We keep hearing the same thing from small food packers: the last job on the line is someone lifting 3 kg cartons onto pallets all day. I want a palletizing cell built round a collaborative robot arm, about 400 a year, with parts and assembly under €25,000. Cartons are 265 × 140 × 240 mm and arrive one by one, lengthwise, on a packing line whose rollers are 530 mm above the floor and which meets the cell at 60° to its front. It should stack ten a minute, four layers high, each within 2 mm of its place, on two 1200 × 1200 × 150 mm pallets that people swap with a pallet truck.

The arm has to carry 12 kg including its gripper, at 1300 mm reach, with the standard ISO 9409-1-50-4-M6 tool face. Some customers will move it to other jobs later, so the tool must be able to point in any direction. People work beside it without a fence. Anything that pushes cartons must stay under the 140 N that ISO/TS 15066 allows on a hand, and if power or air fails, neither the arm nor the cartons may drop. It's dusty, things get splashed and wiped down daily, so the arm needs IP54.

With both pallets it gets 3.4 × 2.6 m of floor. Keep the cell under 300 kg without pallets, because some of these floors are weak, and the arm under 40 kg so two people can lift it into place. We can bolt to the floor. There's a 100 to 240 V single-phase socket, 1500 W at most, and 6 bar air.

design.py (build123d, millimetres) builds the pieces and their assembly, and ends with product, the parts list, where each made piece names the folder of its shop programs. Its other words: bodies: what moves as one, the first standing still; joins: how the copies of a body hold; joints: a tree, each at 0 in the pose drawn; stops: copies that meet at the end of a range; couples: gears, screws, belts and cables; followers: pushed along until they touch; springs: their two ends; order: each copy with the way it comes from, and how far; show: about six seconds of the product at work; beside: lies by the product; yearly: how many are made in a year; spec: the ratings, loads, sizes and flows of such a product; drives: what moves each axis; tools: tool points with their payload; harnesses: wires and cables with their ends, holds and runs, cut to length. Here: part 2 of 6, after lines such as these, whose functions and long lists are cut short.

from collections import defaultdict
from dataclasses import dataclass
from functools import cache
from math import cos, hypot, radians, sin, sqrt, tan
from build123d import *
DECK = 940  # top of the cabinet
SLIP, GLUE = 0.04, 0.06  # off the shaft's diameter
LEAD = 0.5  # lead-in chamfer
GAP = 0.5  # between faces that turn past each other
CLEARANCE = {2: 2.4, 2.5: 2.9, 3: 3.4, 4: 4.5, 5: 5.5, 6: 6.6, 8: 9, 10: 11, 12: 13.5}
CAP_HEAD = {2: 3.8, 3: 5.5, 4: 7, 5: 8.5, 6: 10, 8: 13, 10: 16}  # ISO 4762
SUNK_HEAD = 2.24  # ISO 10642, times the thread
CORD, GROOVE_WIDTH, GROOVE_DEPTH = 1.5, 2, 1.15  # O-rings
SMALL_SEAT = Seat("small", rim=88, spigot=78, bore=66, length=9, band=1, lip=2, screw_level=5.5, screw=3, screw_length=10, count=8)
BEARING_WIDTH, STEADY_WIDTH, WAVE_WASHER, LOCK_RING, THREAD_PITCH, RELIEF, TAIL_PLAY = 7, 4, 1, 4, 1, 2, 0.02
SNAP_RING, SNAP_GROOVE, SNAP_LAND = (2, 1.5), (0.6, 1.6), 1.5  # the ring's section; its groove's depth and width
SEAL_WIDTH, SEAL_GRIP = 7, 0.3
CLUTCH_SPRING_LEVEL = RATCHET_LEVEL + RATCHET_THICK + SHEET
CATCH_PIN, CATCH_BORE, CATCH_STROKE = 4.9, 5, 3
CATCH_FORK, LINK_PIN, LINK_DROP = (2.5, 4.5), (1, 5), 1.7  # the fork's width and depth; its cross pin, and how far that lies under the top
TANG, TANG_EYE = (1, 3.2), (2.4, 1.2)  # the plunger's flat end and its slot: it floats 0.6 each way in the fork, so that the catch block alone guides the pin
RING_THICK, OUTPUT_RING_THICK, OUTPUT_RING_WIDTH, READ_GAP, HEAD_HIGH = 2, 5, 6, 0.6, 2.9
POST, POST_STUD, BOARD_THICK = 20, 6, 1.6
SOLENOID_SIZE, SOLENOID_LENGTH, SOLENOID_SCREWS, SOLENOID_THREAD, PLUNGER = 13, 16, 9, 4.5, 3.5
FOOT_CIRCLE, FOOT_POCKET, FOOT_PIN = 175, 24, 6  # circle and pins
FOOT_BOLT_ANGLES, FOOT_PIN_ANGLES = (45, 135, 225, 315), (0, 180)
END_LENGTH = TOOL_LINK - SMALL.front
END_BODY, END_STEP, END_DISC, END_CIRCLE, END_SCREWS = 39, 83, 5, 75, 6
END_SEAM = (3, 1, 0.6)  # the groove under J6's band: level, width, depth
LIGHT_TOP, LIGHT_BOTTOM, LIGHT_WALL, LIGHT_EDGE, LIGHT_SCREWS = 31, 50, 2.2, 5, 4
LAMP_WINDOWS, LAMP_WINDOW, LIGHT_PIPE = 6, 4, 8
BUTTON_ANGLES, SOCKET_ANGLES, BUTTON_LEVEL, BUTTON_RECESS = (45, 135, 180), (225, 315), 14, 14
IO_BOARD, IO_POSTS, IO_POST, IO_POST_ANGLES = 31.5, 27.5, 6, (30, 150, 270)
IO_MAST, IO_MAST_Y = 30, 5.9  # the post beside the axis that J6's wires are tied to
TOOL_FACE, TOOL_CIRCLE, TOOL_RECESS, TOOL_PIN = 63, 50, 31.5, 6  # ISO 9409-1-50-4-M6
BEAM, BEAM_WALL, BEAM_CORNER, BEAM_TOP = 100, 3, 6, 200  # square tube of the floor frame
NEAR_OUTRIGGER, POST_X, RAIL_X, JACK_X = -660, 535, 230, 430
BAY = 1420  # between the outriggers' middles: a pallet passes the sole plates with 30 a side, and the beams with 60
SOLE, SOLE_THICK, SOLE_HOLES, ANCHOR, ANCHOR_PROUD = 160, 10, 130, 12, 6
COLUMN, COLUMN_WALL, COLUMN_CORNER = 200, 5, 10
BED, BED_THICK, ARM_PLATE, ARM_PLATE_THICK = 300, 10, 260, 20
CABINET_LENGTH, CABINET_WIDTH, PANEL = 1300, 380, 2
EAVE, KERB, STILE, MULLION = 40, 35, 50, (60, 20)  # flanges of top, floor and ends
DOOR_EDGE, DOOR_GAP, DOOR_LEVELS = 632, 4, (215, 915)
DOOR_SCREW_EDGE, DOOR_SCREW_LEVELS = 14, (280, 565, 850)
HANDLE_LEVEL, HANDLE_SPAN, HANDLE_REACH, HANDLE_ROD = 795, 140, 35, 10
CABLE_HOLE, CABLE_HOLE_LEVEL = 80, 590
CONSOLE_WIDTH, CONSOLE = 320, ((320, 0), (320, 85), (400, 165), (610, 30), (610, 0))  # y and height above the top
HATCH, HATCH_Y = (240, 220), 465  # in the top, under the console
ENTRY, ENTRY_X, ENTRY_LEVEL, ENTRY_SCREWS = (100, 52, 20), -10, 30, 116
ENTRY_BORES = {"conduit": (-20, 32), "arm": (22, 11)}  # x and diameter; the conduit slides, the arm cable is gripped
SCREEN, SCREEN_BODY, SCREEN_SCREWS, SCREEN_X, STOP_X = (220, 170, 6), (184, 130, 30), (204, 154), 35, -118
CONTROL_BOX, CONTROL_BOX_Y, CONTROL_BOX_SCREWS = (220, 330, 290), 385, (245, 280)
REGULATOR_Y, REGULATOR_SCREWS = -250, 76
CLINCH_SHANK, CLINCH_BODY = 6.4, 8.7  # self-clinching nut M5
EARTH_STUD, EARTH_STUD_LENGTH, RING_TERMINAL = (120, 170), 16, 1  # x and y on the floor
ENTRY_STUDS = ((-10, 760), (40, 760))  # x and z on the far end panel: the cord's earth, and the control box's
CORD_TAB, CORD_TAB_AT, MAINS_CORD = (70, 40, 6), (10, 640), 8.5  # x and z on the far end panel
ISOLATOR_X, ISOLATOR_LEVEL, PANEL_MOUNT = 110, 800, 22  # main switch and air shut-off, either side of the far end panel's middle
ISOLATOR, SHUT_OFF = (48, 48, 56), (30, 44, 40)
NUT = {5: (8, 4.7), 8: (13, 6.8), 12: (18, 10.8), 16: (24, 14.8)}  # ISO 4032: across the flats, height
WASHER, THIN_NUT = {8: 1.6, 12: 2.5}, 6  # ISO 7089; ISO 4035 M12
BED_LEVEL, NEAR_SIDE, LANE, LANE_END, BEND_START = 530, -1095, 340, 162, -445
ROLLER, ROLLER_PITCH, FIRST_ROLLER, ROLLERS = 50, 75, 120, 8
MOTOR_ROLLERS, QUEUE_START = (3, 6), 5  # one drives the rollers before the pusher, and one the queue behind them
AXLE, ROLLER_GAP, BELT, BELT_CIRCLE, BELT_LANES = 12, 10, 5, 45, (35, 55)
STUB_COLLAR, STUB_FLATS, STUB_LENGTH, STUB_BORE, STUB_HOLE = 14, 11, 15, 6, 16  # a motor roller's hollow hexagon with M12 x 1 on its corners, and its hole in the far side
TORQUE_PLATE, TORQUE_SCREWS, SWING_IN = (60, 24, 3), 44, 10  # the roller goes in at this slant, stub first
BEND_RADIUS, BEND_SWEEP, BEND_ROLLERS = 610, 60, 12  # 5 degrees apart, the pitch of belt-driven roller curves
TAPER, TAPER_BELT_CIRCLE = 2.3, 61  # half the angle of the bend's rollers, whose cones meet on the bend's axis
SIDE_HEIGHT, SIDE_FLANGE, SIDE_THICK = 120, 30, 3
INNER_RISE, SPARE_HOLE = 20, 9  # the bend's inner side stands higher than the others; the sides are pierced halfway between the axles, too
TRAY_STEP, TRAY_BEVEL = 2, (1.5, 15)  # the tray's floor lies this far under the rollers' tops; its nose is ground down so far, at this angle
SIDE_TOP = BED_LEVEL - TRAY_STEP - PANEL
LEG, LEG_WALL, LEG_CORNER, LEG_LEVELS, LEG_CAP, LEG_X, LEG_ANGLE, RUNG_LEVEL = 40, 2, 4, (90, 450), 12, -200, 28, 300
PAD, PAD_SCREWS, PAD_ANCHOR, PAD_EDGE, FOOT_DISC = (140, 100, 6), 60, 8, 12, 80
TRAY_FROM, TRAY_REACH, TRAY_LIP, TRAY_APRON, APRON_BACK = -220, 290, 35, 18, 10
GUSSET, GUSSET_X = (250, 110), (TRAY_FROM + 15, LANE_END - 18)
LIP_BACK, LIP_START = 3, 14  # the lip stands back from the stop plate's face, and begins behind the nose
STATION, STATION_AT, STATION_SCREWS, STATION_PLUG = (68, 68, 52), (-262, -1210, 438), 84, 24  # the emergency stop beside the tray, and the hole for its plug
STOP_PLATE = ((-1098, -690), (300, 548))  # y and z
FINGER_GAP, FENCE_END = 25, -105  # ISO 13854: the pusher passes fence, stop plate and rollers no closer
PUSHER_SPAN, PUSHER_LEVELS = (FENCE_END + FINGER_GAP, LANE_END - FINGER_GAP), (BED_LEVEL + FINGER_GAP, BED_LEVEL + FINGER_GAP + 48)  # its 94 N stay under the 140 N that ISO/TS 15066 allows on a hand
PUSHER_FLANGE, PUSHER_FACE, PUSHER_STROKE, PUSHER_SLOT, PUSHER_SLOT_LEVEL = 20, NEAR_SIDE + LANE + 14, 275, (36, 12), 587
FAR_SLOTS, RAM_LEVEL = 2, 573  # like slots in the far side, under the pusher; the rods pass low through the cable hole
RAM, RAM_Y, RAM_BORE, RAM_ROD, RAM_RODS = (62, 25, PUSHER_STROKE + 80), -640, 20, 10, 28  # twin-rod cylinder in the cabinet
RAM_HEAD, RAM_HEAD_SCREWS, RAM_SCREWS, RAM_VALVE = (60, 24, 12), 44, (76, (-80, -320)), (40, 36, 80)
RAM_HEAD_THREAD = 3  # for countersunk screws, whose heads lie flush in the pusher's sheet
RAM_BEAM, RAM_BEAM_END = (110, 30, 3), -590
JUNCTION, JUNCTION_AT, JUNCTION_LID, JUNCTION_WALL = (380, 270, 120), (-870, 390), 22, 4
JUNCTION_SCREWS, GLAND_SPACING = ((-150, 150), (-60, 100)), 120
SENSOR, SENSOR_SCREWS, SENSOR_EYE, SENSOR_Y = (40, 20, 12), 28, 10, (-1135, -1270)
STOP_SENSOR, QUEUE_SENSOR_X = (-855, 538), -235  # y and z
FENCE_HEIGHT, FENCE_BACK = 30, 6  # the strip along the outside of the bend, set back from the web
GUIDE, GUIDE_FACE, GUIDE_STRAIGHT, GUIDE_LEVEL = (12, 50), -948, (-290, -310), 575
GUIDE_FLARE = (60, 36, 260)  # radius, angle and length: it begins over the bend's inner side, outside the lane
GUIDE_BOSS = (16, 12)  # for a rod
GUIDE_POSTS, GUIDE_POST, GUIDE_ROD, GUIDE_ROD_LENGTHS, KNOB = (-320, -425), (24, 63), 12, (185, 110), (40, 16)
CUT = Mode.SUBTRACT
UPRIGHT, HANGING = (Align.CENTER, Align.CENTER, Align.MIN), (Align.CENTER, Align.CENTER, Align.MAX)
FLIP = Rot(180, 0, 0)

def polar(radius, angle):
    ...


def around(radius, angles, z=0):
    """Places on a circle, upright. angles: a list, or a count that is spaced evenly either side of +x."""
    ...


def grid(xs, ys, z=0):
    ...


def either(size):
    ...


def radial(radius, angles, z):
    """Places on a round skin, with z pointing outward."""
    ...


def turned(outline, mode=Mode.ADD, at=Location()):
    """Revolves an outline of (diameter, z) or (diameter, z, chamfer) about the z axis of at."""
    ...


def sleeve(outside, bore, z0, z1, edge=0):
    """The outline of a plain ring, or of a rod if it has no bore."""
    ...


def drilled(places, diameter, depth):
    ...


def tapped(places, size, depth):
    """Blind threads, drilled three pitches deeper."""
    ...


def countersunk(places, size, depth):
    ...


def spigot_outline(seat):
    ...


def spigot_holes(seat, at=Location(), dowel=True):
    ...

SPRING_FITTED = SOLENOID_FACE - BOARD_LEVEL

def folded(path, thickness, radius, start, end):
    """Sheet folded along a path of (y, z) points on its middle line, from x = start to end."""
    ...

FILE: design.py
@cache
def make_wave_generator(j):
    with BuildPart() as cam:
        turned(sleeve(j.pilot - 2.2, j.stack.shaft + 2, j.z_hub + GAP, j.z_race, LEAD))
    return cam.part


@cache
def make_stator(j):
    inside, outside = j.rotor + 3, j.stator - 4
    with BuildPart() as stator:
        turned([(j.rotor + 1, j.z_iron), (inside, j.z_iron), (inside, j.z_iron - j.winding, 1), (outside, j.z_iron - j.winding, 1), (outside, j.z_iron), (j.stator - GLUE, j.z_iron),
                (j.stator - GLUE, j.z_step, LEAD), (outside, j.z_step), (outside, j.z_step + j.winding, LEAD), (inside, j.z_step + j.winding, 1), (inside, j.z_step), (j.rotor + 1, j.z_step)])
    return stator.part


@cache
def make_rotor(j):
    t = j.stack
    with BuildPart() as rotor:
        turned([(t.shaft, j.z_gear + 1, LEAD), (t.collar, j.z_gear + 1), (t.collar, j.z_iron), (j.rotor, j.z_iron, LEAD), (j.rotor, j.z_step, LEAD), (t.shaft, j.z_step)])
    return rotor.part


@cache
def make_ring(outside, bore, thick, edge=0):
    """Washers, bearing rings, encoder rings and other plain bought rings."""
    with BuildPart() as ring:
        turned(sleeve(outside, bore, 0, thick, edge))
    return ring.part


def ring_screw(t):
    return radial(t.tube / 2 + OUTPUT_RING_WIDTH, [0], OUTPUT_RING_THICK / 2)


@cache
def make_output_ring(t):
    """A set screw holds it, so that it comes off for a change of the board."""
    with BuildPart() as ring:
        turned(sleeve(t.tube + 2 * OUTPUT_RING_WIDTH, t.tube, 0, OUTPUT_RING_THICK, 0.3))
        drilled(ring_screw(t), 3, OUTPUT_RING_WIDTH + 1)
    return ring.part


@cache
def make_lock_ring(t):
    with BuildPart() as ring:
        turned(sleeve(t.shaft + 5, t.thread, 0, LOCK_RING))
        with Locations(*around(t.shaft / 2 + 2.5, 4)):
            Box(2.4, 3, LOCK_RING, align=UPRIGHT, mode=CUT)
    return ring.part


@cache
def make_o_ring(mean):
    with BuildPart() as ring:
        Torus(mean / 2, CORD / 2)
    return ring.part


@cache
def make_read_head():
    with BuildPart() as head:
        Box(5, 7, HEAD_HIGH, align=UPRIGHT)
    return head.part


PLUNGER_CORE, PLUNGER_LENGTH, SOLENOID_NOSE = 6, 8, 1.5


@cache
def make_solenoid():
    """z = 0 is its back; the plunger's core lies against the pole piece when the coil is on."""
    nose = SOLENOID_NOSE - SOLENOID_LENGTH
    with BuildPart() as coil:
        Cylinder(SOLENOID_SIZE / 2, SOLENOID_LENGTH, align=HANGING)
        turned(sleeve(PLUNGER + 0.1, 0, -SOLENOID_LENGTH, nose), CUT)
        turned(sleeve(PLUNGER_CORE + 0.1, 0, nose, nose + CATCH_STROKE + PLUNGER_LENGTH), CUT)
        drilled(grid([0], either(SOLENOID_SCREWS)), 2, SOLENOID_THREAD)
    return coil.part


@cache
def make_plunger():
    """z = 0 is the top of the catch pin, which hangs by its cross pin in the tang's slot."""
    core, (thick, length) = SPRING_FITTED + SOLENOID_NOSE + CATCH_STROKE, TANG
    with BuildPart() as plunger:
        turned([(0, -length), (PLUNGER, -length), (PLUNGER, core), (PLUNGER_CORE, core), (PLUNGER_CORE, core + PLUNGER_LENGTH), (0, core + PLUNGER_LENGTH)])
        with Locations(*grid([0], either(thick + PLUNGER), GAP)):
            Box(PLUNGER_CORE, PLUNGER, length + GAP, align=HANGING, mode=CUT)
        with BuildSketch(Plane.XZ):
            with Locations((0, (TANG_EYE[1] - LINK_PIN[0]) / 2 - LINK_DROP)):
                SlotOverall(*TANG_EYE)
        extrude(amount=thick, both=True, mode=CUT)
    return plunger.part


def make_clutch_spring(t):
    """As fitted; its waves are left off"""
    return make_ring(t.washer - 1, t.tail + 1, t.washer_level - CLUTCH_SPRING_LEVEL)


@cache
def make_clip(outside, bore, thick):
    """Circlips and snap rings; their lugs are left off"""
    with BuildPart() as clip:
        turned(sleeve(outside, bore, -thick, 0))
        Box(3, outside, thick, align=(Align.CENTER, Align.MIN, Align.MAX), mode=CUT)
    return clip.part


def make_snap_ring(t):
    outside = t.bearing + 2 * SNAP_GROOVE[0]
    return make_clip(outside, outside - 2 * SNAP_RING[0], SNAP_RING[1])


@cache
def make_shaft_seal(j):
    """Shuts the gear's grease in, and dust and spray out; its lip runs on the circular spline."""
    outside, lip, z = j.gear + SEAL_GRIP, j.spline - SEAL_GRIP, j.z_front + LEAD
    with BuildPart() as seal:
        turned([(j.spline + 1, z), (outside, z, 0.3), (outside, z + SEAL_WIDTH, LEAD), (j.gear - 4, z + SEAL_WIDTH), (j.gear - 4, z + 2), (j.spline + 4, z + 2), (j.spline + 4, z + 6), (j.spline + 1, z + 6), (lip, z + 5), (j.spline + 1, z + 3)])
    return seal.part


def post_thread(length):
    return min(length - 1, 8)


@cache
def make_post(length, stud=POST_STUD):
    """Hexagon spacer M3, male below z = 0 and female on top."""
    with BuildPart() as post:
        with BuildSketch():
            RegularPolygon(5.5 / 2, 6, major_radius=False, rotation=30)
        extrude(amount=length)
        Cylinder(1.5, stud, align=HANGING)
        drilled([Pos(0, 0, length)], 3, post_thread(length))
    return post.part


# ================================================================ standard parts
def hex_socket(across, top, depth):
    with BuildSketch(Plane.XY.offset(top)) as socket:
        RegularPolygon(across / 2, 6, major_radius=False)
    extrude(socket.sketch, -depth, mode=CUT)


KEY = {2: 1.5, 3: 2.5, 4: 3, 5: 4, 6: 5, 8: 6, 10: 8}


@cache
def make_cap_screw(size, length):
    with BuildPart() as screw:
        turned([(0, -length), (size, -length, 0.12 * size), (size, 0), (CAP_HEAD[size], 0), (CAP_HEAD[size], size, 0.09 * size), (0, size)])
        hex_socket(KEY[size], size, 0.55 * size)
    return screw.part


@cache
def make_sunk_screw(size, length):
    with BuildPart() as screw:
        turned([(0, -length), (size, -length, 0.1 * size), (size, -(SUNK_HEAD - 1) * size / 2), (SUNK_HEAD * size, 0), (0, 0)])
        hex_socket({3: 2, 4: 2.5, 5: 3, 6: 4}[size], 0, 0.44 * size)
    return screw.part


@cache
def make_button_screw(size, length):
    with BuildPart() as screw:
        turned([(0, -length), (size, -length, 0.12 * size), (size, 0), (1.9 * size, 0), (1.9 * size, 0.1 * size), (1.6 * size, 0.33 * size), (0.9 * size, 0.55 * size), (0, 0.55 * size)])
        hex_socket({3: 2, 4: 2.5, 5: 3, 6: 4}[size], 0.55 * size, 0.35 * size)
    return screw.part


@cache
def make_hex_bolt(size, length):
    with BuildPart() as bolt:
        with BuildSketch():
            RegularPolygon(CAP_HEAD[size] / 2, 6, major_radius=False)
        extrude(amount=size * 2 / 3)
        turned([(0, -length), (size, -length, 0.1 * size), (size, 0), (0, 0)])
    return bolt.part


SET_SCREW = 5


@cache
def make_set_screw():
    with BuildPart() as screw:
        turned([(0, -SET_SCREW), (3, -SET_SCREW, 0.35), (3, 0), (0, 0)])
        hex_socket(1.5, 0, 2)
    return screw.part


@cache
def make_nut(size, thin=False):
    across, height = NUT[size][0], THIN_NUT if thin else NUT[size][1]
    with BuildPart() as nut:
        with BuildSketch():
            RegularPolygon(across / 2, 6, major_radius=False)
            Circle(size / 2, mode=CUT)
        extrude(amount=height)
    return nut.part


@cache
def make_pin(diameter, length):
    with BuildPart() as pin:
        turned(sleeve(diameter, 0, 0, length, 0.1 * diameter))
    return pin.part


# ================================================================ end module; z = 0 is its shoulder, and the tool lies toward -z
END_BORE, END_PILOT = SMALL_SEAT.bore, 3
PANEL_THREAD, PANEL_SINK = 8, 2  # buttons and sockets: M8 x 0.75 in a spot face


def end_housing_outline():
    s, (level, width, depth) = SMALL_SEAT, END_SEAM
    seam = [(s.rim, -level - width), (s.rim - 2 * depth, -level - width), (s.rim - 2 * depth, -level), (s.rim, -level)]
    return [*spigot_outline(s)[1:], (END_BORE, -END_BODY, LEAD), (END_STEP, -END_BODY, 0.3), (END_STEP, -LIGHT_TOP + 2), (s.rim, -LIGHT_TOP + 2, 0.3), *seam, (s.rim, 0, 0.3)]


def panel_places(angles):
    return radial(SMALL_SEAT.rim / 2 - PANEL_SINK, angles, -BUTTON_LEVEL)


def lamp_windows(radius=SMALL_SEAT.rim / 2):
    return radial(radius, LAMP_ANGLES, -LIGHT_TOP - 1.5)


@cache
def make_end_housing():
    wall = (SMALL_SEAT.rim - END_BORE) / 2
    with BuildPart() as housing:
        turned(end_housing_outline())
        drilled([p * Pos(0, 0, PANEL_SINK + 1) for p in panel_places(BUTTON_ANGLES + SOCKET_ANGLES)], BUTTON_RECESS, PANEL_SINK + 1)
        drilled(panel_places(BUTTON_ANGLES + SOCKET_ANGLES), PANEL_THREAD, wall)
        drilled(lamp_windows(), LAMP_WINDOW, wall + 1)
        tapped([p * FLIP for p in around(END_CIRCLE / 2, END_ANGLES, -END_BODY)], 3, 8)
        spigot_holes(SMALL_SEAT)
    return housing.part


@cache
def make_light_pipe():
    """Its ribs shut a lamp's window against dust and spray"""
    with BuildPart() as pipe:
        turned([(0, -LIGHT_PIPE), (LAMP_WINDOW + 0.05, -LIGHT_PIPE, LEAD), (LAMP_WINDOW + 0.05, 0), (0, 0)])
    return pipe.part


END_ANGLES = [360 / END_SCREWS * k for k in range(END_SCREWS)]
LIGHT_ANGLES = [45 + 360 / LIGHT_SCREWS * k for k in range(LIGHT_SCREWS)]
LAMP_ANGLES = [15 + 360 / LAMP_WINDOWS * k for k in range(LAMP_WINDOWS)]
DISC_FACE = -END_BODY - END_DISC


def tool_flange_outline():
    return [(0, -END_LENGTH + 6), (TOOL_RECESS, -END_LENGTH + 6), (TOOL_RECESS, -END_LENGTH, LEAD), (TOOL_FACE - SLIP, -END_LENGTH, LEAD), (TOOL_FACE - SLIP, DISC_FACE), (END_STEP, DISC_FACE, 0.3),
            (END_STEP, -END_BODY, 0.3), (END_BORE - SLIP, -END_BODY), (END_BORE - SLIP, -END_BODY + END_PILOT, LEAD), (0, -END_BODY + END_PILOT)]


def io_posts(z):
    return [*around(IO_POSTS, IO_POST_ANGLES, z), Pos(0, IO_MAST_Y, z)]


@cache
def make_tool_flange():
    with BuildPart() as flange:
        turned(tool_flange_outline())
        tapped([p * FLIP for p in around(TOOL_CIRCLE / 2, 4, -END_LENGTH)], 6, 11)
        drilled([Pos(TOOL_CIRCLE / 2, 0, -END_LENGTH) * FLIP], TOOL_PIN, 7)
        drilled(around(END_CIRCLE / 2, END_ANGLES, -END_BODY), CLEARANCE[3], END_DISC)
        drilled(around(END_CIRCLE / 2, LIGHT_ANGLES, -END_BODY), 3, END_DISC)
        tapped(io_posts(-END_BODY + END_PILOT), 3, POST_STUD + 1)
    return flange.part


def light_ring_outline():
    s, floor = SMALL_SEAT, -LIGHT_BOTTOM + LIGHT_WALL
    return [(TOOL_FACE + 0.6, -LIGHT_BOTTOM), (s.rim - 0.6, -LIGHT_BOTTOM), (s.rim, -LIGHT_TOP + 1.7), (END_STEP + 0.7, -LIGHT_TOP + 1.7), (END_STEP + 0.3, floor), (TOOL_FACE + 0.6, floor)]


@cache
def make_light_ring():
    floor, seat = -LIGHT_BOTTOM + LIGHT_WALL, DISC_FACE - 2
    with BuildPart() as ring:
        turned(light_ring_outline())
        fillet(ring.edges().group_by(Axis.Z)[0].sort_by(SortBy.RADIUS)[-1], LIGHT_EDGE - 1)
        fillet(ring.edges().filter_by(GeomType.CIRCLE).filter_by_position(Axis.Z, floor - 0.1, floor + 0.1).sort_by(SortBy.RADIUS)[-1], LIGHT_EDGE - 1 - LIGHT_WALL)
        with Locations(*around(END_CIRCLE / 2, LIGHT_ANGLES, floor)):
            Cone(4.8, 4.7, DISC_FACE - floor, align=UPRIGHT)
        with Locations(*around(END_CIRCLE / 2, LIGHT_ANGLES, -LIGHT_BOTTOM)):
            Cone(3.2, 3.1, seat + LIGHT_BOTTOM, align=UPRIGHT, mode=CUT)
        drilled(around(END_CIRCLE / 2, LIGHT_ANGLES, DISC_FACE), CLEARANCE[3], 2)
    return ring.part


TOOL_BOARD_SOCKETS = {"J1": (11, 1), "J2": (-11, -1), "J3": (-10, -18), "J4": (10, -18), "J5": (-9, 21)}  # supply, bus, the two tool sockets, buttons
DIGITAL_PINS, ANALOGUE_PINS = ("+24V_DIGITAL", "DI0", "DI1", "DI2", "DO0", "DO1", "DO2", "GND"), ("+24V_ANALOGUE", "DI3", "DO3", "AI", "GND")
BUTTONS, TOOL_SOCKETS = ("FREE", "POINT", "GRIPPER"), ("Digital socket", "Analogue socket")


@cache
def make_io_board():
    with BuildPart() as board:
        Cylinder(IO_BOARD, BOARD_THICK, align=UPRIGHT)
        drilled(io_posts(BOARD_THICK), 3.2, BOARD_THICK)
    return board.part


PANEL_DEPTH = 10


@cache
def make_push_button():
    with BuildPart() as button:
        turned([(0, -PANEL_DEPTH), (PANEL_THREAD, -PANEL_DEPTH), (PANEL_THREAD, 0), (11, 0), (11, 1.2, 0.4), (7.5, 1.2), (7.5, 3, 0.8), (0, 3)])
    return button.part


@cache
def make_tool_socket():
    with BuildPart() as socket:
        turned([(0, -PANEL_DEPTH), (PANEL_THREAD, -PANEL_DEPTH), (PANEL_THREAD, 0), (11, 0), (11, 2), (9.5, 2), (9.5, 6, 0.4), (7, 6), (7, 1), (0, 1)])
    return socket.part


# ================================================================ stand and cabinet
def square_tube(size, wall, corner, length, mitres=(0, 0)):
    """Along z from 0. A mitred end is cut at 45 degrees through the axis, and is longer on the +x side."""
    with BuildSketch(Plane.XY.offset(-size * mitres[0])) as section:
        RectangleRounded(size, size, corner)
        RectangleRounded(size - 2 * wall, size - 2 * wall, corner - wall, mode=CUT)
    with BuildPart() as tube:
        extrude(section.sketch, length + size * sum(mitres))
        for mitre, z, sense in zip(mitres, (0, length), (1, -1)):
            if mitre:
                split(bisect_by=Plane((0, 0, z), z_dir=(1, 0, sense)), keep=Keep.TOP)
    return tube.part


OUTRIGGER_LENGTH, POST_LENGTH = 2 * POST_X, BEAM_TOP - BEAM / 2 - SOLE_THICK
RAIL_LENGTH, SLEEPER_LENGTH = BAY - BEAM, 2 * RAIL_X - BEAM
ARM_PLATE_LEVEL = DECK - PANEL - ARM_PLATE_THICK
COLUMN_LENGTH = ARM_PLATE_LEVEL - BEAM_TOP - BED_THICK
JACK_THREAD, JACK_HOLE = 16, 17


def jack_holes():
    return [Pos(-BEAM / 2, 0, POST_X + x) * Rot(0, -90, 0) for x in (-JACK_X, JACK_X)]


@cache
def make_outrigger():
    with BuildPart() as beam:
        add(square_tube(BEAM, BEAM_WALL, BEAM_CORNER, OUTRIGGER_LENGTH, (1, 1)))
        drilled(jack_holes(), JACK_HOLE, BEAM_WALL)
    return beam.part


@cache
def make_stand_post():
    return square_tube(BEAM, BEAM_WALL, BEAM_CORNER, POST_LENGTH, (0, 1))


@cache
def make_stand_tube(length):
    return square_tube(BEAM, BEAM_WALL, BEAM_CORNER, length)


@cache
def make_column():
    return square_tube(COLUMN, COLUMN_WALL, COLUMN_CORNER, COLUMN_LENGTH)


def slab(length, width, thick, corner):
    with BuildSketch() as face:
        RectangleRounded(length, width, corner)
    extrude(face.sketch, thick)


@cache
def make_sole_plate():
    with BuildPart() as plate:
        slab(SOLE, SOLE, SOLE_THICK, 5)
        drilled(grid(either(SOLE_HOLES), either(SOLE_HOLES), SOLE_THICK), CLEARANCE[12], SOLE_THICK)
    return plate.part


@cache
def make_bed_plate():
    with BuildPart() as plate:
        slab(BED, BED, BED_THICK, 10)
        drilled([Pos(0, 0, BED_THICK)], 40, BED_THICK)
    return plate.part


@cache
def make_arm_plate():
    with BuildPart() as plate:
        slab(ARM_PLATE, ARM_PLATE, ARM_PLATE_THICK, 10)
        drilled(around(FOOT_CIRCLE / 2, FOOT_BOLT_ANGLES, ARM_PLATE_THICK), 10, ARM_PLATE_THICK)
        drilled(around(FOOT_CIRCLE / 2, FOOT_PIN_ANGLES, ARM_PLATE_THICK), FOOT_PIN, 10)
    return plate.part


def channel(width, height, thick, start, end):
    """A U along x, open upward, with its web's underside at z = 0."""
    y = (width - thick) / 2
    folded([(-y, height), (-y, thick / 2), (y, thick / 2), (y, height)], thick, thick, start, end)


def window(length, width, at, depth, corner=5):
    with BuildSketch(Plane(at)) as opening:
        RectangleRounded(length, width, corner)
    extrude(opening.sketch, -depth, mode=CUT)


INSIDE_LENGTH, CABINET_HEIGHT = CABINET_LENGTH - 2 * PANEL, DECK - BEAM_TOP
STILE_SPAN = KERB + PANEL, CABINET_HEIGHT - EAVE - PANEL


def floor_nuts():
    """In the cabinet's frame, whose origin is the middle of its underside: control box, then regulator"""
    across, along = CONTROL_BOX_SCREWS
    return grid(either(across), [CONTROL_BOX_Y + y for y in either(along)]) + grid(either(REGULATOR_SCREWS), [REGULATOR_Y])


@cache
def make_cabinet_floor():
    """x runs along the cabinet."""
    with BuildPart() as floor:
        channel(CABINET_WIDTH, KERB, PANEL, *either(INSIDE_LENGTH))
        window(BED + 4, BED + 4, Pos(0, 0, PANEL), PANEL)
        drilled([Rot(0, 0, -90) * p * Pos(0, 0, PANEL) for p in floor_nuts()], CLINCH_SHANK, PANEL)
        drilled([Rot(0, 0, -90) * Pos(*EARTH_STUD, PANEL)], 5, PANEL)
    return floor.part


@cache
def make_cord_tab():
    with BuildPart() as tab:
        Box(*CORD_TAB, align=UPRIGHT)
        drilled(grid(either(HOSE_CLAMP_SCREWS), [0], CORD_TAB[2]), 5, CORD_TAB[2])
    return tab.part


@cache
def make_cabinet_top():
    """Upside down, x along the cabinet."""
    with BuildPart() as top:
        channel(CABINET_WIDTH, EAVE, PANEL, *either(INSIDE_LENGTH))
        drilled(around(FOOT_CIRCLE / 2, FOOT_BOLT_ANGLES, PANEL), CLEARANCE[10], PANEL)
        drilled(around(FOOT_CIRCLE / 2, [a + 90 for a in FOOT_PIN_ANGLES], PANEL), FOOT_PIN + 2, PANEL)
        window(HATCH[1], HATCH[0], Pos(HATCH_Y, 0, PANEL), PANEL, 20)
    return top.part


def stile_nuts(side, depth):
    """On the inside of an end panel's flange."""
    return [Pos(level - BEAM_TOP, side * (CABINET_WIDTH / 2 - PANEL), depth) * Rot(side * 90, 0, 0) for level in DOOR_SCREW_LEVELS]


STILE_NUT_DEPTH = CABINET_LENGTH / 2 - DOOR_EDGE + DOOR_SCREW_EDGE


def isolator_places():
    """On the outside of the far end panel: main switch, then air shut-off."""
    return [Pos(ISOLATOR_LEVEL - BEAM_TOP, y) * FLIP for y in either(2 * ISOLATOR_X)]


def entry_studs():
    return [Pos(level - BEAM_TOP, -x) for x, level in ENTRY_STUDS]


@cache
def make_cabinet_end(far):
    """x runs upward, and z into the cabinet."""
    with BuildPart() as end:
        with BuildSketch() as face:
            RectangleRounded(CABINET_HEIGHT, CABINET_WIDTH, 2 * PANEL, align=(Align.MIN, Align.CENTER))
            with Locations(*((sum(STILE_SPAN) / 2, y) for y in either(CABINET_WIDTH))):
                Rectangle(STILE_SPAN[1] - STILE_SPAN[0] + 2 * PANEL, 6 * PANEL, mode=CUT)
        extrude(amount=PANEL)
        channel(CABINET_WIDTH, STILE, PANEL, *STILE_SPAN)
        drilled([Pos(CABLE_HOLE_LEVEL - BEAM_TOP, 0, PANEL)], CABLE_HOLE, PANEL)
        drilled(stile_nuts(-1 if far else 1, STILE_NUT_DEPTH), CLINCH_SHANK, PANEL)
        if far:
            drilled(isolator_places(), PANEL_MOUNT + 0.3, PANEL)
            drilled([p * FLIP for p in entry_studs()], 5, PANEL)
    return end.part


def mullion_nuts():
    return grid([level - BEAM_TOP for level in DOOR_SCREW_LEVELS], either(DOOR_GAP + 2 * DOOR_SCREW_EDGE), PANEL)


@cache
def make_mullion():
    with BuildPart() as mullion:
        channel(*MULLION, PANEL, KERB, CABINET_HEIGHT - EAVE)
        drilled(mullion_nuts(), CLINCH_SHANK, PANEL)
    return mullion.part


DOOR_WIDTH, DOOR_HEIGHT, DOOR_MIDDLE = DOOR_EDGE - DOOR_GAP / 2, DOOR_LEVELS[1] - DOOR_LEVELS[0], sum(DOOR_LEVELS) / 2


def door_screws():
    return grid(either(DOOR_WIDTH - 2 * DOOR_SCREW_EDGE), [level - DOOR_MIDDLE for level in DOOR_SCREW_LEVELS], PANEL)


def handle_screws():
    return grid(either(HANDLE_SPAN), [HANDLE_LEVEL - DOOR_MIDDLE], PANEL)


@cache
def make_door():
    with BuildPart() as door:
        slab(DOOR_WIDTH, DOOR_HEIGHT, PANEL, 4)
        drilled(door_screws(), CLEARANCE[5] + 0.5, PANEL)
        drilled(handle_screws(), CLEARANCE[5], PANEL)
    return door.part


@cache
def make_cabinet_back():
    with BuildPart() as back:
        slab(2 * DOOR_EDGE, DOOR_HEIGHT, PANEL, 4)
    return back.part


@cache
def make_handle():
    with BuildPart() as handle:
        with BuildLine(Plane.XZ) as bow:
            FilletPolyline(*((x, z) for x, levels in zip(either(HANDLE_SPAN), ((0, HANDLE_REACH), (HANDLE_REACH, 0))) for z in levels), radius=15)
        with BuildSketch(Pos(-HANDLE_SPAN / 2, 0)):
            Circle(HANDLE_ROD / 2)
        sweep(path=bow.line)
        drilled([p * FLIP for p in grid(either(HANDLE_SPAN), [0])], 5, 12)
    return handle.part


def console_face(k):
    """The outside of the hood between its corners k and k + 1: z points out, and x along the product's x."""
    a, b = (Vector(0, *corner) for corner in CONSOLE[k:k + 2])
    along = (b - a).normalized()
    return Location(Plane((a + b) / 2, x_dir=(1, 0, 0), z_dir=(0, -along.Z, along.Y))) * Pos(0, 0, PANEL / 2)


ENTRY_PLACE = console_face(0) * Pos(ENTRY_X, ENTRY_LEVEL - CONSOLE[1][1] / 2)
SCREEN_PLACE, STOP_PLACE = console_face(2) * Pos(SCREEN_X, 0), console_face(2) * Pos(STOP_X, 0)


def entry_screws():
    return [ENTRY_PLACE * p for p in grid(either(ENTRY_SCREWS), [0])]


def screen_screws():
    return [SCREEN_PLACE * p for p in grid(*map(either, SCREEN_SCREWS))]


@cache
def make_console_hood():
    with BuildPart() as hood:
        folded(CONSOLE, PANEL, PANEL, *either(CONSOLE_WIDTH - 2 * PANEL))
        window(ENTRY[0] - 8, ENTRY[1] - 10, ENTRY_PLACE, PANEL)
        window(SCREEN_BODY[0] + 2, SCREEN_BODY[1] + 2, SCREEN_PLACE, PANEL, 2)
        drilled([STOP_PLACE], 22.3, PANEL)
        drilled(entry_screws() + screen_screws(), CLINCH_SHANK, PANEL)
    return hood.part


@cache
def make_console_cheek():
    with BuildPart() as cheek:
        with BuildSketch() as face:
            Polygon(*CONSOLE[::-1], align=None)
            offset(amount=PANEL / 2)
            split(bisect_by=Plane.XZ, keep=Keep.BOTTOM)
        extrude(amount=PANEL)
    return cheek.part


# ================================================================ bought for the stand and the cabinet
WELD_NUT = 13


@cache
def make_weld_nut():
    with BuildPart() as nut:
        with BuildSketch():
            RegularPolygon(12, 6, major_radius=False)
            Circle(JACK_THREAD / 2, mode=CUT)
        extrude(amount=WELD_NUT)
    return nut.part


@cache
def make_anchor(size, plate):
    """With its washer and nut; what lies in the floor is left off"""
    (across, height), seat = NUT[size], plate + WASHER[size]
    top = seat + height + ANCHOR_PROUD
    with BuildPart() as anchor:
        turned([(0, 0), (size, 0), (size, plate), (2 * size, plate), (2 * size, seat), (size, seat), (size, top, 1), (0, top)])
        with BuildSketch(Plane.XY.offset(seat)):
            RegularPolygon(across / 2, 6, major_radius=False)
        extrude(amount=height)
    return anchor.part


JACK_LENGTH = 130


@cache
def make_jack():
    with BuildPart() as jack:
        turned([(0, 0), (50, 0, 1), (50, 12), (30, 32), (22, 44), (JACK_THREAD, 44), (JACK_THREAD, JACK_LENGTH, 1), (0, JACK_LENGTH)])
    return jack.part


@cache
def make_clinch_nut():
    with BuildPart() as nut:
        turned([(5, -0.9), (CLINCH_SHANK, -0.9), (CLINCH_SHANK, 0), (CLINCH_BODY, 0), (CLINCH_BODY, 2), (5, 2)])
    return nut.part


@cache
def make_earth_stud():
    with BuildPart() as stud:
        turned([(0, 0), (5, 0), (5, EARTH_STUD_LENGTH, 0.6), (0, EARTH_STUD_LENGTH)])
    return stud.part


@cache
def make_grommet():
    with BuildPart() as grommet:
        turned([(CABLE_HOLE - 12, -4, 2), (CABLE_HOLE + 12, -4, 2), (CABLE_HOLE + 12, 0), (CABLE_HOLE, 0), (CABLE_HOLE, PANEL), (CABLE_HOLE + 12, PANEL), (CABLE_HOLE + 12, PANEL + 4, 2), (CABLE_HOLE - 12, PANEL + 4, 2)])
    return grommet.part


@cache
def make_cable_entry():
    with BuildPart() as frame:
        slab(*ENTRY, 6)
        slab(ENTRY_SCREWS + 16, 24, 6, 6)
        drilled(grid(either(ENTRY_SCREWS), [0], 6), CLEARANCE[5], 6)
        for x, bore in ENTRY_BORES.values():
            drilled([Pos(x, 0, ENTRY[2])], bore, ENTRY[2])
        fillet(frame.edges().filter_by(GeomType.CIRCLE).group_by(SortBy.RADIUS)[-1], 7)
    return frame.part


@cache
def make_screen():
    with BuildPart() as screen:
        slab(*SCREEN, 8)
        Box(*SCREEN_BODY, align=HANGING)
        window(154, 90, Pos(0, 0, SCREEN[2]), 0.8, 1)
        drilled(grid(*map(either, SCREEN_SCREWS), SCREEN[2]), CLEARANCE[5], SCREEN[2])
    return screen.part


@cache
def make_stop_button():
    with BuildPart() as button:
        turned([(0, -16), (22, -16), (22, 0), (30, 0), (30, 10), (20, 10), (20, 18), (40, 18, 1), (40, 28, 5), (0, 30)])
    return button.part


@cache
def make_stop_contacts():
    with BuildPart() as block:
        turned([(0, -46), (30, -46, 1), (30, -PANEL), (22, -PANEL), (22, -18), (0, -18)])
    return block.part

@cache
def make_lockout_handle():
    with BuildPart() as handle:
        slab(*ISOLATOR[:2], 4, 4)
        turned([(0, -16), (PANEL_MOUNT, -16), (PANEL_MOUNT, 0), (40, 0), (40, 12, 1), (0, 12)])
        Box(42, 12, 30, align=UPRIGHT)
        drilled([Pos(10, 6, 21) * Rot(-90, 0, 0)], 8, 12)
    return handle.part


@cache
def make_lockout_body(size):
    with BuildPart() as body:
        with Locations((0, 0, -PANEL)):
            Box(*size, align=HANGING)
        drilled([Pos(0, 0, -PANEL)], PANEL_MOUNT, 16)
    return body.part


CONTROL_SOCKETS = {"arm": (-60, 40, 26), "screen": (0, 110, 20), "stop": (-60, 110, 14), "tray stop": (-60, -40, 14), "line": (0, -120, 14), "pusher": (-60, -120, 14), "mains": (60, 110, 36), "earth": (80, -140, 10)}  # x, y, diameter
SOCKET_HEIGHT = 12


@cache
def make_control_box():
    across, along = CONTROL_BOX_SCREWS
    with BuildPart() as box:
        slab(*CONTROL_BOX, 4)
        slab(across + 20, CONTROL_BOX[1], 3, 4)
        drilled(grid(either(across), either(along), 3), CLEARANCE[5], 3)
        for x, y, diameter in CONTROL_SOCKETS.values():
            turned(sleeve(diameter, 0, CONTROL_BOX[2], CONTROL_BOX[2] + SOCKET_HEIGHT), at=Pos(x, y))
    return box.part


REGULATOR_PORTS = 130, 56  # height, and from mouth to mouth


@cache
def make_regulator():
    with BuildPart() as regulator:
        slab(REGULATOR_SCREWS + 16, 44, 3, 4)
        turned([(0, 0), (38, 0), (38, 110), (44, 110), (44, 150), (34, 150), (34, 195, 3), (0, 195)])
        with Locations(Pos(0, 0, REGULATOR_PORTS[0]) * Rot(90, 0, 0)):
            Cylinder(8, REGULATOR_PORTS[1])
        with Locations(Pos(0, 0, REGULATOR_PORTS[0]) * Rot(0, 90, 0)):
            Cylinder(8, REGULATOR_PORTS[1] / 2, align=UPRIGHT)
        drilled(grid(either(REGULATOR_SCREWS), [0], 3), CLEARANCE[5], 3)
    return regulator.part


@cache
def make_gland(size, cable):
    across, length = {12: (15, 22), 20: (24, 29)}[size]
    with BuildPart() as gland:
        with BuildSketch():
            RegularPolygon(across / 2, 6, major_radius=False)
        extrude(amount=3.5)
        turned([(0, -8), (size, -8), (size, 0), (0.8 * across, 0), (0.8 * across, 5.5), (1.12 * across, 5.5), (1.12 * across, length - 5), (0.8 * across, length), (0, length)])
        drilled([Pos(0, 0, length)], cable, length + 8)
    return gland.part


# ================================================================ conveyor
FAR_SIDE, AXLE_LEVEL = NEAR_SIDE + LANE, BED_LEVEL - ROLLER / 2
ROLLER_X = [FIRST_ROLLER - k * ROLLER_PITCH for k in range(ROLLERS)]
BEND_ANGLES = [(k + 0.5) * BEND_SWEEP / BEND_ROLLERS for k in range(BEND_ROLLERS)]
SPARE_X, SPARE_ANGLES = ([(a + b) / 2 for a, b in zip(row, row[1:])] for row in (ROLLER_X, BEND_ANGLES))
SIDE_MIDDLE, GUIDE_POST_OUT = SIDE_TOP - SIDE_HEIGHT / 2, SIDE_FLANGE - GUIDE_POST[0] / 2


def torque_screws(z):
    return grid(either(TORQUE_SCREWS), [0], z)


@cache
def make_lane_side(far):
    """x as in the product, z outward."""
    axles, spares = (grid(xs, [(AXLE_LEVEL - SIDE_MIDDLE) * (-1 if far else 1)], SIDE_THICK) for xs in (ROLLER_X, SPARE_X))
    with BuildPart() as side:
        channel(SIDE_HEIGHT, SIDE_FLANGE, SIDE_THICK, BEND_START, LANE_END)
        drilled(axles, CLEARANCE[6], SIDE_THICK)
        if far:
            drilled([axles[k] for k in MOTOR_ROLLERS], STUB_HOLE, SIDE_THICK)
            drilled([axles[k] * p for k in MOTOR_ROLLERS for p in torque_screws(0)], CLINCH_SHANK, SIDE_THICK)
            with BuildSketch(Plane.XY.offset(SIDE_THICK)):
                with Locations(*(Pos(p.position.X, p.position.Y) for p in spares[:FAR_SLOTS])):
                    SlotOverall(*PUSHER_SLOT)
            extrude(amount=-SIDE_THICK, mode=CUT)
        else:
            drilled(spares, SPARE_HOLE, SIDE_THICK)
            drilled([Pos(x, SIDE_HEIGHT / 2, GUIDE_POST_OUT) * Rot(-90, 0, 0) for x in GUIDE_POSTS], CLEARANCE[6], SIDE_THICK)
    return side.part


@cache
def make_torque_plate():
    """Holds a motor roller's hexagon against turning"""
    thick = TORQUE_PLATE[2]
    with BuildPart() as plate:
        slab(*TORQUE_PLATE, 4)
        hex_socket(STUB_FLATS + 0.2, thick, thick)
        drilled(torque_screws(thick), CLEARANCE[5], thick)
    return plate.part


def bend_radii(outer, width):
    return (BEND_RADIUS + LANE, BEND_RADIUS + LANE + width) if outer else (BEND_RADIUS - width, BEND_RADIUS)


def sector(radii, z0, z1):
    with BuildSketch(Plane.XZ) as section:
        Polygon((radii[0], z0), (radii[1], z0), (radii[1], z1), (radii[0], z1), align=None)
    revolve(section.sketch, Axis.Z, BEND_SWEEP)


BEND_WEB = SIDE_HEIGHT - 2 * SIDE_THICK


def taper_level(radius):
    """Of a tapered roller's axis, which falls outward so that the roller's top is level."""
    return BED_LEVEL - radius * tan(radians(TAPER))


def bend_bottom(outer):
    return SIDE_TOP - SIDE_HEIGHT + (0 if outer else INNER_RISE)


def bend_axle(outer):
    return taper_level(BEND_RADIUS + LANE * outer) - bend_bottom(outer) - SIDE_THICK


@cache
def make_bend_side(outer):
    radii = bend_radii(outer, SIDE_THICK)
    with BuildPart() as side:
        sector(radii, 0, BEND_WEB)
        drilled(radial(radii[1] + 1, BEND_ANGLES, bend_axle(outer)), CLEARANCE[6], SIDE_THICK + 2)
        drilled(radial(radii[1] + 1, SPARE_ANGLES, bend_axle(outer)), SPARE_HOLE, SIDE_THICK + 2)
    return side.part


@cache
def make_bend_flange(outer):
    with BuildPart() as flange:
        sector(bend_radii(outer, SIDE_FLANGE), 0, SIDE_THICK)
    return flange.part


FENCE_RADIUS = BEND_RADIUS + LANE + FENCE_BACK
QUEUE_SENSOR_PLACE = Pos(FENCE_RADIUS + SIDE_THICK, BEND_START - QUEUE_SENSOR_X, FENCE_HEIGHT / 2) * Rot(0, 90, 0) * Rot(0, 0, -90)


@cache
def make_fence():
    """Leads the cartons round the bend and up to the pusher; z runs along the bend's axis."""
    with BuildPart() as fence:
        sector((FENCE_RADIUS, FENCE_RADIUS + SIDE_THICK), 0, FENCE_HEIGHT)
        with Locations((FENCE_RADIUS, 0)):
            Box(SIDE_THICK, FENCE_END - BEND_START, FENCE_HEIGHT, align=(Align.MIN, Align.MAX, Align.MIN))
        drilled([QUEUE_SENSOR_PLACE], SENSOR_EYE, SIDE_THICK)
        countersunk(sensor_screws(QUEUE_SENSOR_PLACE, SIDE_THICK), 3, SIDE_THICK)
    return fence.part


GUIDE_STUD, GUIDE_STUD_LENGTH = 8, 9


def guide_rods():
    """On the bosses behind the rail, square to the lane."""
    radius, angle, _ = GUIDE_FLARE
    knee = GUIDE_STRAIGHT[1] - radius * tan(radians(angle / 2))
    return [Pos(x, -GUIDE[0] - GUIDE_BOSS[1] - max(0, knee - x) * tan(radians(angle))) * Rot(90, 0, 0) for x in GUIDE_POSTS]


@cache
def make_guide_rail():
    """x as in the product; y = 0 is the face that the cartons slide along."""
    (thick, height), (radius, angle, length) = GUIDE, GUIDE_FLARE
    with BuildPart() as rail:
        with BuildLine() as path:
            straight = Line(*((x, -thick / 2) for x in GUIDE_STRAIGHT))
            knee = JernArc(straight @ 1, straight % 1, radius, angle)
            PolarLine(knee @ 1, length, 180 + angle)
        with BuildSketch(Plane.YZ.offset(GUIDE_STRAIGHT[0])):
            with Locations((-thick / 2, 0)):
                RectangleRounded(thick, height, 2)
        sweep(path=path.line)
        with Locations(*guide_rods()):
            Cylinder(GUIDE_BOSS[0] / 2, GUIDE_BOSS[1] + thick / 3, align=HANGING)
        drilled(guide_rods(), GUIDE_STUD, GUIDE_STUD_LENGTH + 1)
    return rail.part


@cache
def make_guide_rod(length):
    with BuildPart() as rod:
        turned(sleeve(GUIDE_ROD, 0, 0, length, 0.5))
        Cylinder(GUIDE_STUD / 2, GUIDE_STUD_LENGTH, align=HANGING)
    return rod.part


@cache
def make_guide_post():
    (diameter, height), level = GUIDE_POST, GUIDE_LEVEL - SIDE_TOP
    with BuildPart() as post:
        turned(sleeve(diameter, 0, 0, height, 1))
        drilled([Pos(0, -diameter / 2, level) * Rot(90, 0, 0)], GUIDE_ROD + 0.1, diameter)
        drilled([Pos(0, 0, height)], GUIDE_STUD, height - level)
        drilled([FLIP], 6, 16)
    return post.part


KNOB_STUD = 16


@cache
def make_star_knob():
    """z = 0 is its screw's tip."""
    diameter, height = KNOB
    with BuildPart() as knob:
        turned([(0, 0), (GUIDE_STUD, 0, 0.8), (GUIDE_STUD, KNOB_STUD), (18, KNOB_STUD), (18, KNOB_STUD + 8), (diameter, KNOB_STUD + 12), (diameter, KNOB_STUD + 8 + height, 3), (0, KNOB_STUD + 8 + height)])
        drilled(around(diameter / 2 + 2, 6, KNOB_STUD + 8 + height), 13, height)
    return knob.part


LEG_LENGTH, RUNG_LENGTH = LEG_LEVELS[1] - LEG_LEVELS[0], LANE - 2 * LEG - 0.2


@cache
def make_leg_tube(length):
    return square_tube(LEG, LEG_WALL, LEG_CORNER, length)


@cache
def make_leg_cap():
    with BuildPart() as cap:
        slab(LEG, LEG, LEG_CAP, LEG_CORNER)
        drilled([Pos(0, 0, LEG_CAP)], 12, LEG_CAP)
    return cap.part


def pad_anchors(z=0):
    return grid(either(PAD[0] - 2 * PAD_EDGE), either(PAD[1] - 2 * PAD_EDGE), z)


@cache
def make_foot_pad():
    with BuildPart() as pad:
        slab(*PAD, 4)
        drilled(grid(either(PAD_SCREWS), [0], PAD[2]), 5, PAD[2])
        drilled(pad_anchors(PAD[2]), CLEARANCE[PAD_ANCHOR], PAD[2])
    return pad.part


LEG_FOOT_LENGTH, LEG_FOOT_RIM = 115, 7


@cache
def make_leg_foot():
    with BuildPart() as foot:
        turned([(0, 0), (FOOT_DISC, 0), (FOOT_DISC, LEG_FOOT_RIM, 1), (PAD_SCREWS - 12, LEG_FOOT_RIM), (26, 24), (18, 24), (18, 34), (12, 34), (12, LEG_FOOT_LENGTH, 1), (0, LEG_FOOT_LENGTH)])
        drilled(grid(either(PAD_SCREWS), [0], LEG_FOOT_RIM), CLEARANCE[5], LEG_FOOT_RIM)
    return foot.part


TRAY_WIDTH, TRAY_NOSE = LANE_END + LIP_BACK + PANEL - TRAY_FROM, SIDE_THICK + 1
SENSOR_LEVEL = 22


def sensor_places():
    """On the outside of the tray's lip, in the tray's coordinates."""
    return [Pos(NEAR_SIDE - y, TRAY_WIDTH / 2, SENSOR_LEVEL) * Rot(-90, 0, 0) for y in SENSOR_Y]


def sensor_screws(at, thick):
    return [at * p * FLIP for p in grid(either(SENSOR_SCREWS), [0], -thick)]


@cache
def bent_tray():
    """x runs away from the rollers. The lips stand up, and the apron at its open end hangs down."""
    floor, end = TRAY_WIDTH - 4 * PANEL, TRAY_REACH - PANEL / 2
    with BuildPart() as tray:
        channel(TRAY_WIDTH, TRAY_LIP, PANEL, LIP_START, TRAY_REACH - 3 * PANEL)
        with Locations((TRAY_NOSE, 0)):
            Box(LIP_START, floor - 2 * PANEL, PANEL, align=(Align.MIN, Align.CENTER, Align.MIN))
        with BuildSketch(Plane.XZ):
            with BuildLine() as line:
                FilletPolyline((TRAY_REACH / 2, PANEL / 2), (end, PANEL / 2), (end, -TRAY_APRON), radius=1.5 * PANEL)
            trace(line.edges(), PANEL)
        extrude(amount=floor / 2 - APRON_BACK, both=True)
        drilled(sensor_places(), SENSOR_EYE, PANEL)
        for p in sensor_places():
            countersunk(sensor_screws(p, PANEL), 3, PANEL)
    return tray.part


@cache
def make_tray():
    drop, angle = TRAY_BEVEL
    with BuildPart() as tray:
        add(bent_tray())
        with BuildSketch(Plane.XZ):
            Polygon((TRAY_NOSE, PANEL - drop), (TRAY_NOSE + drop / tan(radians(angle)), PANEL), (TRAY_NOSE, PANEL), align=None)
        extrude(amount=TRAY_WIDTH / 2, both=True, mode=CUT)
    return tray.part


@cache
def make_gusset():
    """x runs away from the side's web, y down from the tray."""
    (reach, depth), notch = GUSSET, SIDE_FLANGE - SIDE_THICK + 2
    with BuildPart() as gusset:
        with BuildSketch() as face:
            Polygon((0, 4 * SIDE_THICK), (notch, 4 * SIDE_THICK), (notch, 0), (reach, 0), (reach, 25), (reach / 2, depth), (0, depth), align=None)
            fillet(face.vertices().group_by(Axis.Y)[-1].sort_by(Axis.X)[-1], 80)
        extrude(amount=SIDE_THICK)
    return gusset.part


def station_screws(z):
    return grid([0], either(STATION_SCREWS), z)


STATION_FOOT = 4


@cache
def make_station_shelf():
    """z = 0 is its underside, under the middle of the stop station; its edge at +x is welded to the gusset"""
    back, reach = STATION[0] / 2, GUSSET_X[0] - STATION_AT[0]
    with BuildPart() as shelf:
        with BuildSketch() as face:
            with Locations(((reach - back) / 2, 0)):
                Rectangle(reach + back, STATION_SCREWS + 20)
            fillet(face.vertices().group_by(Axis.X)[0], 8)
        extrude(amount=SIDE_THICK)
        drilled([Pos(0, 0, SIDE_THICK)], STATION_PLUG, SIDE_THICK)
        drilled(station_screws(SIDE_THICK), CLINCH_SHANK, SIDE_THICK)
    return shelf.part


@cache
def make_stop_station():
    with BuildPart() as box:
        slab(*STATION, 8)
        fillet(box.edges().group_by(Axis.Z)[-1], 3)
        slab(24, STATION_SCREWS + 16, STATION_FOOT, 4)
        drilled(station_screws(STATION_FOOT), CLEARANCE[5], STATION_FOOT)
        drilled([Pos(0, 0, STATION[2])], 22, 18)
        Cylinder(7, SOCKET_HEIGHT, align=HANGING)
    return box.part


def junction_screws():
    return grid(*JUNCTION_SCREWS)


STOP_SENSOR_PLACE = Pos(STOP_SENSOR[0] - JUNCTION_AT[0], STOP_SENSOR[1] - JUNCTION_AT[1], SIDE_THICK)


@cache
def make_stop_plate():
    """x is the product's y, and y its z, from the junction box's middle."""
    (y0, y1), (z0, z1) = STOP_PLATE
    with BuildPart() as plate:
        with BuildSketch():
            with Locations(((y0 + y1) / 2 - JUNCTION_AT[0], (z0 + z1) / 2 - JUNCTION_AT[1])):
                RectangleRounded(y1 - y0, z1 - z0, 3)
        extrude(amount=SIDE_THICK)
        drilled([p * Pos(0, 0, SIDE_THICK) for p in junction_screws()], CLINCH_SHANK, SIDE_THICK)
        drilled([STOP_SENSOR_PLACE], SENSOR_EYE, SIDE_THICK)
        countersunk(sensor_screws(STOP_SENSOR_PLACE, SIDE_THICK), 3, SIDE_THICK)
    return plate.part


PUSHER_HEIGHT, PUSHER_MIDDLE = PUSHER_LEVELS[1] - PUSHER_LEVELS[0], sum(PUSHER_LEVELS) / 2
RAM_REACH = RAM_Y - PUSHER_FACE - PANEL


def pusher_screws():
    return [p * FLIP for p in grid(either(RAM_HEAD_SCREWS), [PUSHER_MIDDLE - RAM_LEVEL])]


@cache
def make_pusher_plate():
    """x as in the product, y downward; z = 0 is the face that pushes a carton off the rollers and onto the tray."""
    slots = [(sum(PUSHER_SPAN) / 2 + k * ROLLER_PITCH, PUSHER_MIDDLE - PUSHER_SLOT_LEVEL) for k in (-1, 0, 1)]
    with BuildPart() as plate:
        channel(PUSHER_HEIGHT, PUSHER_FLANGE, PANEL, *PUSHER_SPAN)
        with BuildSketch():
            with Locations(*slots):
                SlotOverall(*PUSHER_SLOT)
        extrude(amount=PANEL, mode=CUT)
        countersunk(pusher_screws(), RAM_HEAD_THREAD, PANEL)
    return plate.part


def ram_screws(rise):
    """In the cylinder's coordinates, this far above its underside."""
    across, along = RAM_SCREWS
    return [Pos(x, rise - RAM[1] / 2, z) * Rot(-90, 0, 0) for x in either(across) for z in along]


def ram_beam_nuts():
    across, along = RAM_SCREWS
    return grid([-RAM_Y + z for z in along], either(across), RAM_BEAM[2])


@cache
def make_pusher_beam():
    """Upside down; x runs from the column toward the conveyor"""
    with BuildPart() as beam:
        channel(*RAM_BEAM, COLUMN / 2, -RAM_BEAM_END)
        drilled(ram_beam_nuts(), CLINCH_SHANK, RAM_BEAM[2])
    return beam.part


RAM_PISTON, RAM_NOSE, RAM_FOOT = 20, 35, 3
RAM_VALVE_PLACE = Pos(0, (RAM[1] + RAM_VALVE[1]) / 2, RAM_VALVE[2] / 2 - RAM[2])


@cache
def make_ram():
    """z points along the rods from the front face, y upward"""
    width, height, length = RAM
    with BuildPart() as ram:
        Box(*RAM, align=HANGING)
        with Locations((0, (RAM_FOOT - height) / 2, 0)):
            Box(RAM_SCREWS[0] + 16, RAM_FOOT, length, align=HANGING)
        with Locations(RAM_VALVE_PLACE):
            Box(*RAM_VALVE)
        drilled(grid(either(RAM_RODS), [0]), RAM_ROD + 0.1, RAM_NOSE)
        drilled(grid(either(RAM_RODS), [0], -RAM_NOSE), RAM_BORE, PUSHER_STROKE + RAM_PISTON)
        drilled(ram_screws(RAM_FOOT), CLEARANCE[5], RAM_FOOT)
    return ram.part


@cache
def make_ram_rods():
    back = -RAM_NOSE - PUSHER_STROKE
    with BuildPart() as rods:
        with Locations((0, 0, RAM_REACH)):
            Box(*RAM_HEAD, align=HANGING)
        with Locations(*grid(either(RAM_RODS), [0], back)):
            Cylinder(RAM_ROD / 2, RAM_REACH - RAM_HEAD[2] - back, align=UPRIGHT)
            Cylinder(RAM_BORE / 2 - 0.05, RAM_PISTON, align=HANGING)
        drilled(grid(either(RAM_HEAD_SCREWS), [0], RAM_REACH), RAM_HEAD_THREAD, RAM_HEAD[2])
    return rods.part


@cache
def make_axle():
    with BuildPart() as axle:
        turned(sleeve(AXLE, 0, 0, LANE, 0.3))
        drilled([FLIP, Pos(0, 0, LANE)], 6, 16)
    return axle.part


STUB_START = LANE + SIDE_THICK
STUB_END = Pos(0, 0, STUB_START + STUB_LENGTH)


@cache
def make_motor_axle():
    """A nut draws its collar against the torque plate, and the motor's lead comes out of the stub's end"""
    collar = LANE - ROLLER_GAP + 1
    with BuildPart() as axle:
        turned([(0, 0), (AXLE, 0, 0.3), (AXLE, collar), (STUB_COLLAR, collar), (STUB_COLLAR, STUB_START), (0, STUB_START)])
        with BuildSketch(Plane.XY.offset(STUB_START)):
            RegularPolygon(STUB_FLATS / 2, 6, major_radius=False)
            Circle(AXLE / 2, mode=Mode.INTERSECT)
        extrude(amount=STUB_LENGTH)
        drilled([STUB_END], STUB_BORE, STUB_LENGTH)
        drilled([FLIP], 6, 16)
    return axle.part


def belt_grooves(circle, outside, at=Location()):
    for lane in BELT_LANES:
        root, flare = circle - BELT, (outside - circle + BELT) * 5 / 12
        turned([(root, LANE - lane - 2), (outside, LANE - lane - 2 - flare), (outside, LANE - lane + 2 + flare), (root, LANE - lane + 2)], CUT, at)


@cache
def make_roller():
    with BuildPart() as roller:
        turned(sleeve(ROLLER, AXLE + 0.1, ROLLER_GAP, LANE - ROLLER_GAP, 1.5))
        belt_grooves(BELT_CIRCLE, ROLLER + 2)
    return roller.part


TAPER_AXIS = Rot(0, TAPER, 0)  # x points down
TAPER_ENDS = FLIP, Pos(LANE * tan(radians(TAPER)), 0, LANE)


@cache
def make_taper_axle():
    """Its two ends are square to the bend's sides."""
    with BuildPart() as axle:
        turned(sleeve(AXLE, 0, 2, LANE - 2), at=TAPER_AXIS)
        with Locations(*TAPER_ENDS):
            Cylinder(AXLE / 2 + 0.5, ROLLER_GAP / 2, align=HANGING)
        drilled(TAPER_ENDS, 6, 16)
    return axle.part


@cache
def make_taper_roller():
    small, large = (2 * (BEND_RADIUS + z) * tan(radians(TAPER)) for z in (ROLLER_GAP, LANE - ROLLER_GAP))
    with BuildPart() as roller:
        turned([(AXLE + 0.1, ROLLER_GAP), (small, ROLLER_GAP, 1.5), (large, LANE - ROLLER_GAP, 1.5), (AXLE + 0.1, LANE - ROLLER_GAP)], at=TAPER_AXIS)
        belt_grooves(TAPER_BELT_CIRCLE, large - 1, TAPER_AXIS)
    return roller.part


@cache
def make_belt(span, first=BELT_CIRCLE, second=BELT_CIRCLE):
    """As fitted, stretched by a tenth; the first roller lies at +x."""
    lean = (second - first) / 2 / span
    (a, b), (c, e) = ([(x + d / 2 * lean, side * d / 2 * sqrt(1 - lean ** 2)) for side in (1, -1)] for x, d in ((span / 2, first), (-span / 2, second)))
    with BuildPart() as belt:
        with BuildLine() as loop:
            ThreePointArc((span / 2 + first / 2, 0), polar(first / 2, 45) + Vector(span / 2, 0), a)
            Line(a, c)
            ThreePointArc(c, (-span / 2 - second / 2, 0), e)
            Line(e, b)
            ThreePointArc(b, polar(first / 2, -45) + Vector(span / 2, 0), (span / 2 + first / 2, 0))
        with BuildSketch(Plane.XZ):
            with Locations((span / 2 + first / 2, 0)):
                Circle(BELT / 2)
        sweep(path=loop.wire())
    return belt.part


JUNCTION_BASE = JUNCTION[2] - JUNCTION_LID
CARD = (200, 90, 32)
BOX_ENTRIES, UNDER_ENTRIES = ((-1, 1), (-1, -1), (1, 1), (1, 0)), (70, 0, -70)  # side and row; places along the underside


def lid_screws(z):
    return grid(either(JUNCTION[0] - 26), either(JUNCTION[1] - 26), z)


def junction_glands():
    """Two toward the tray for its sensors; two toward the cabinet and three underneath"""
    return ([Pos(side * JUNCTION[0] / 2, row * GLAND_SPACING / 2, 40) * Rot(0, side * 90, 0) for side, row in BOX_ENTRIES] +
            [Pos(x, -JUNCTION[1] / 2, 50) * Rot(90, 0, 0) for x in UNDER_ENTRIES])


def card_screws(z):
    return grid(either(CARD[0] + 16), [0], z)


@cache
def make_junction_box():
    length, height, _ = JUNCTION
    with BuildPart() as box:
        slab(length, height, JUNCTION_BASE, 10)
        window(length - 2 * JUNCTION_WALL, height - 2 * JUNCTION_WALL, Pos(0, 0, JUNCTION_BASE), JUNCTION_BASE - JUNCTION_WALL, 6)
        with Locations(*lid_screws(1)):
            Cylinder(10, JUNCTION_BASE - 1, align=UPRIGHT)
        with Locations(*card_screws(1)):
            Cylinder(7, 13, align=UPRIGHT)
        drilled(lid_screws(JUNCTION_BASE) + card_screws(14), 5, 11)
        drilled([p * Pos(0, 0, JUNCTION_WALL) for p in junction_screws()], CLEARANCE[5], JUNCTION_WALL)
        drilled(junction_glands(), 12, JUNCTION_WALL + 1)
    return box.part
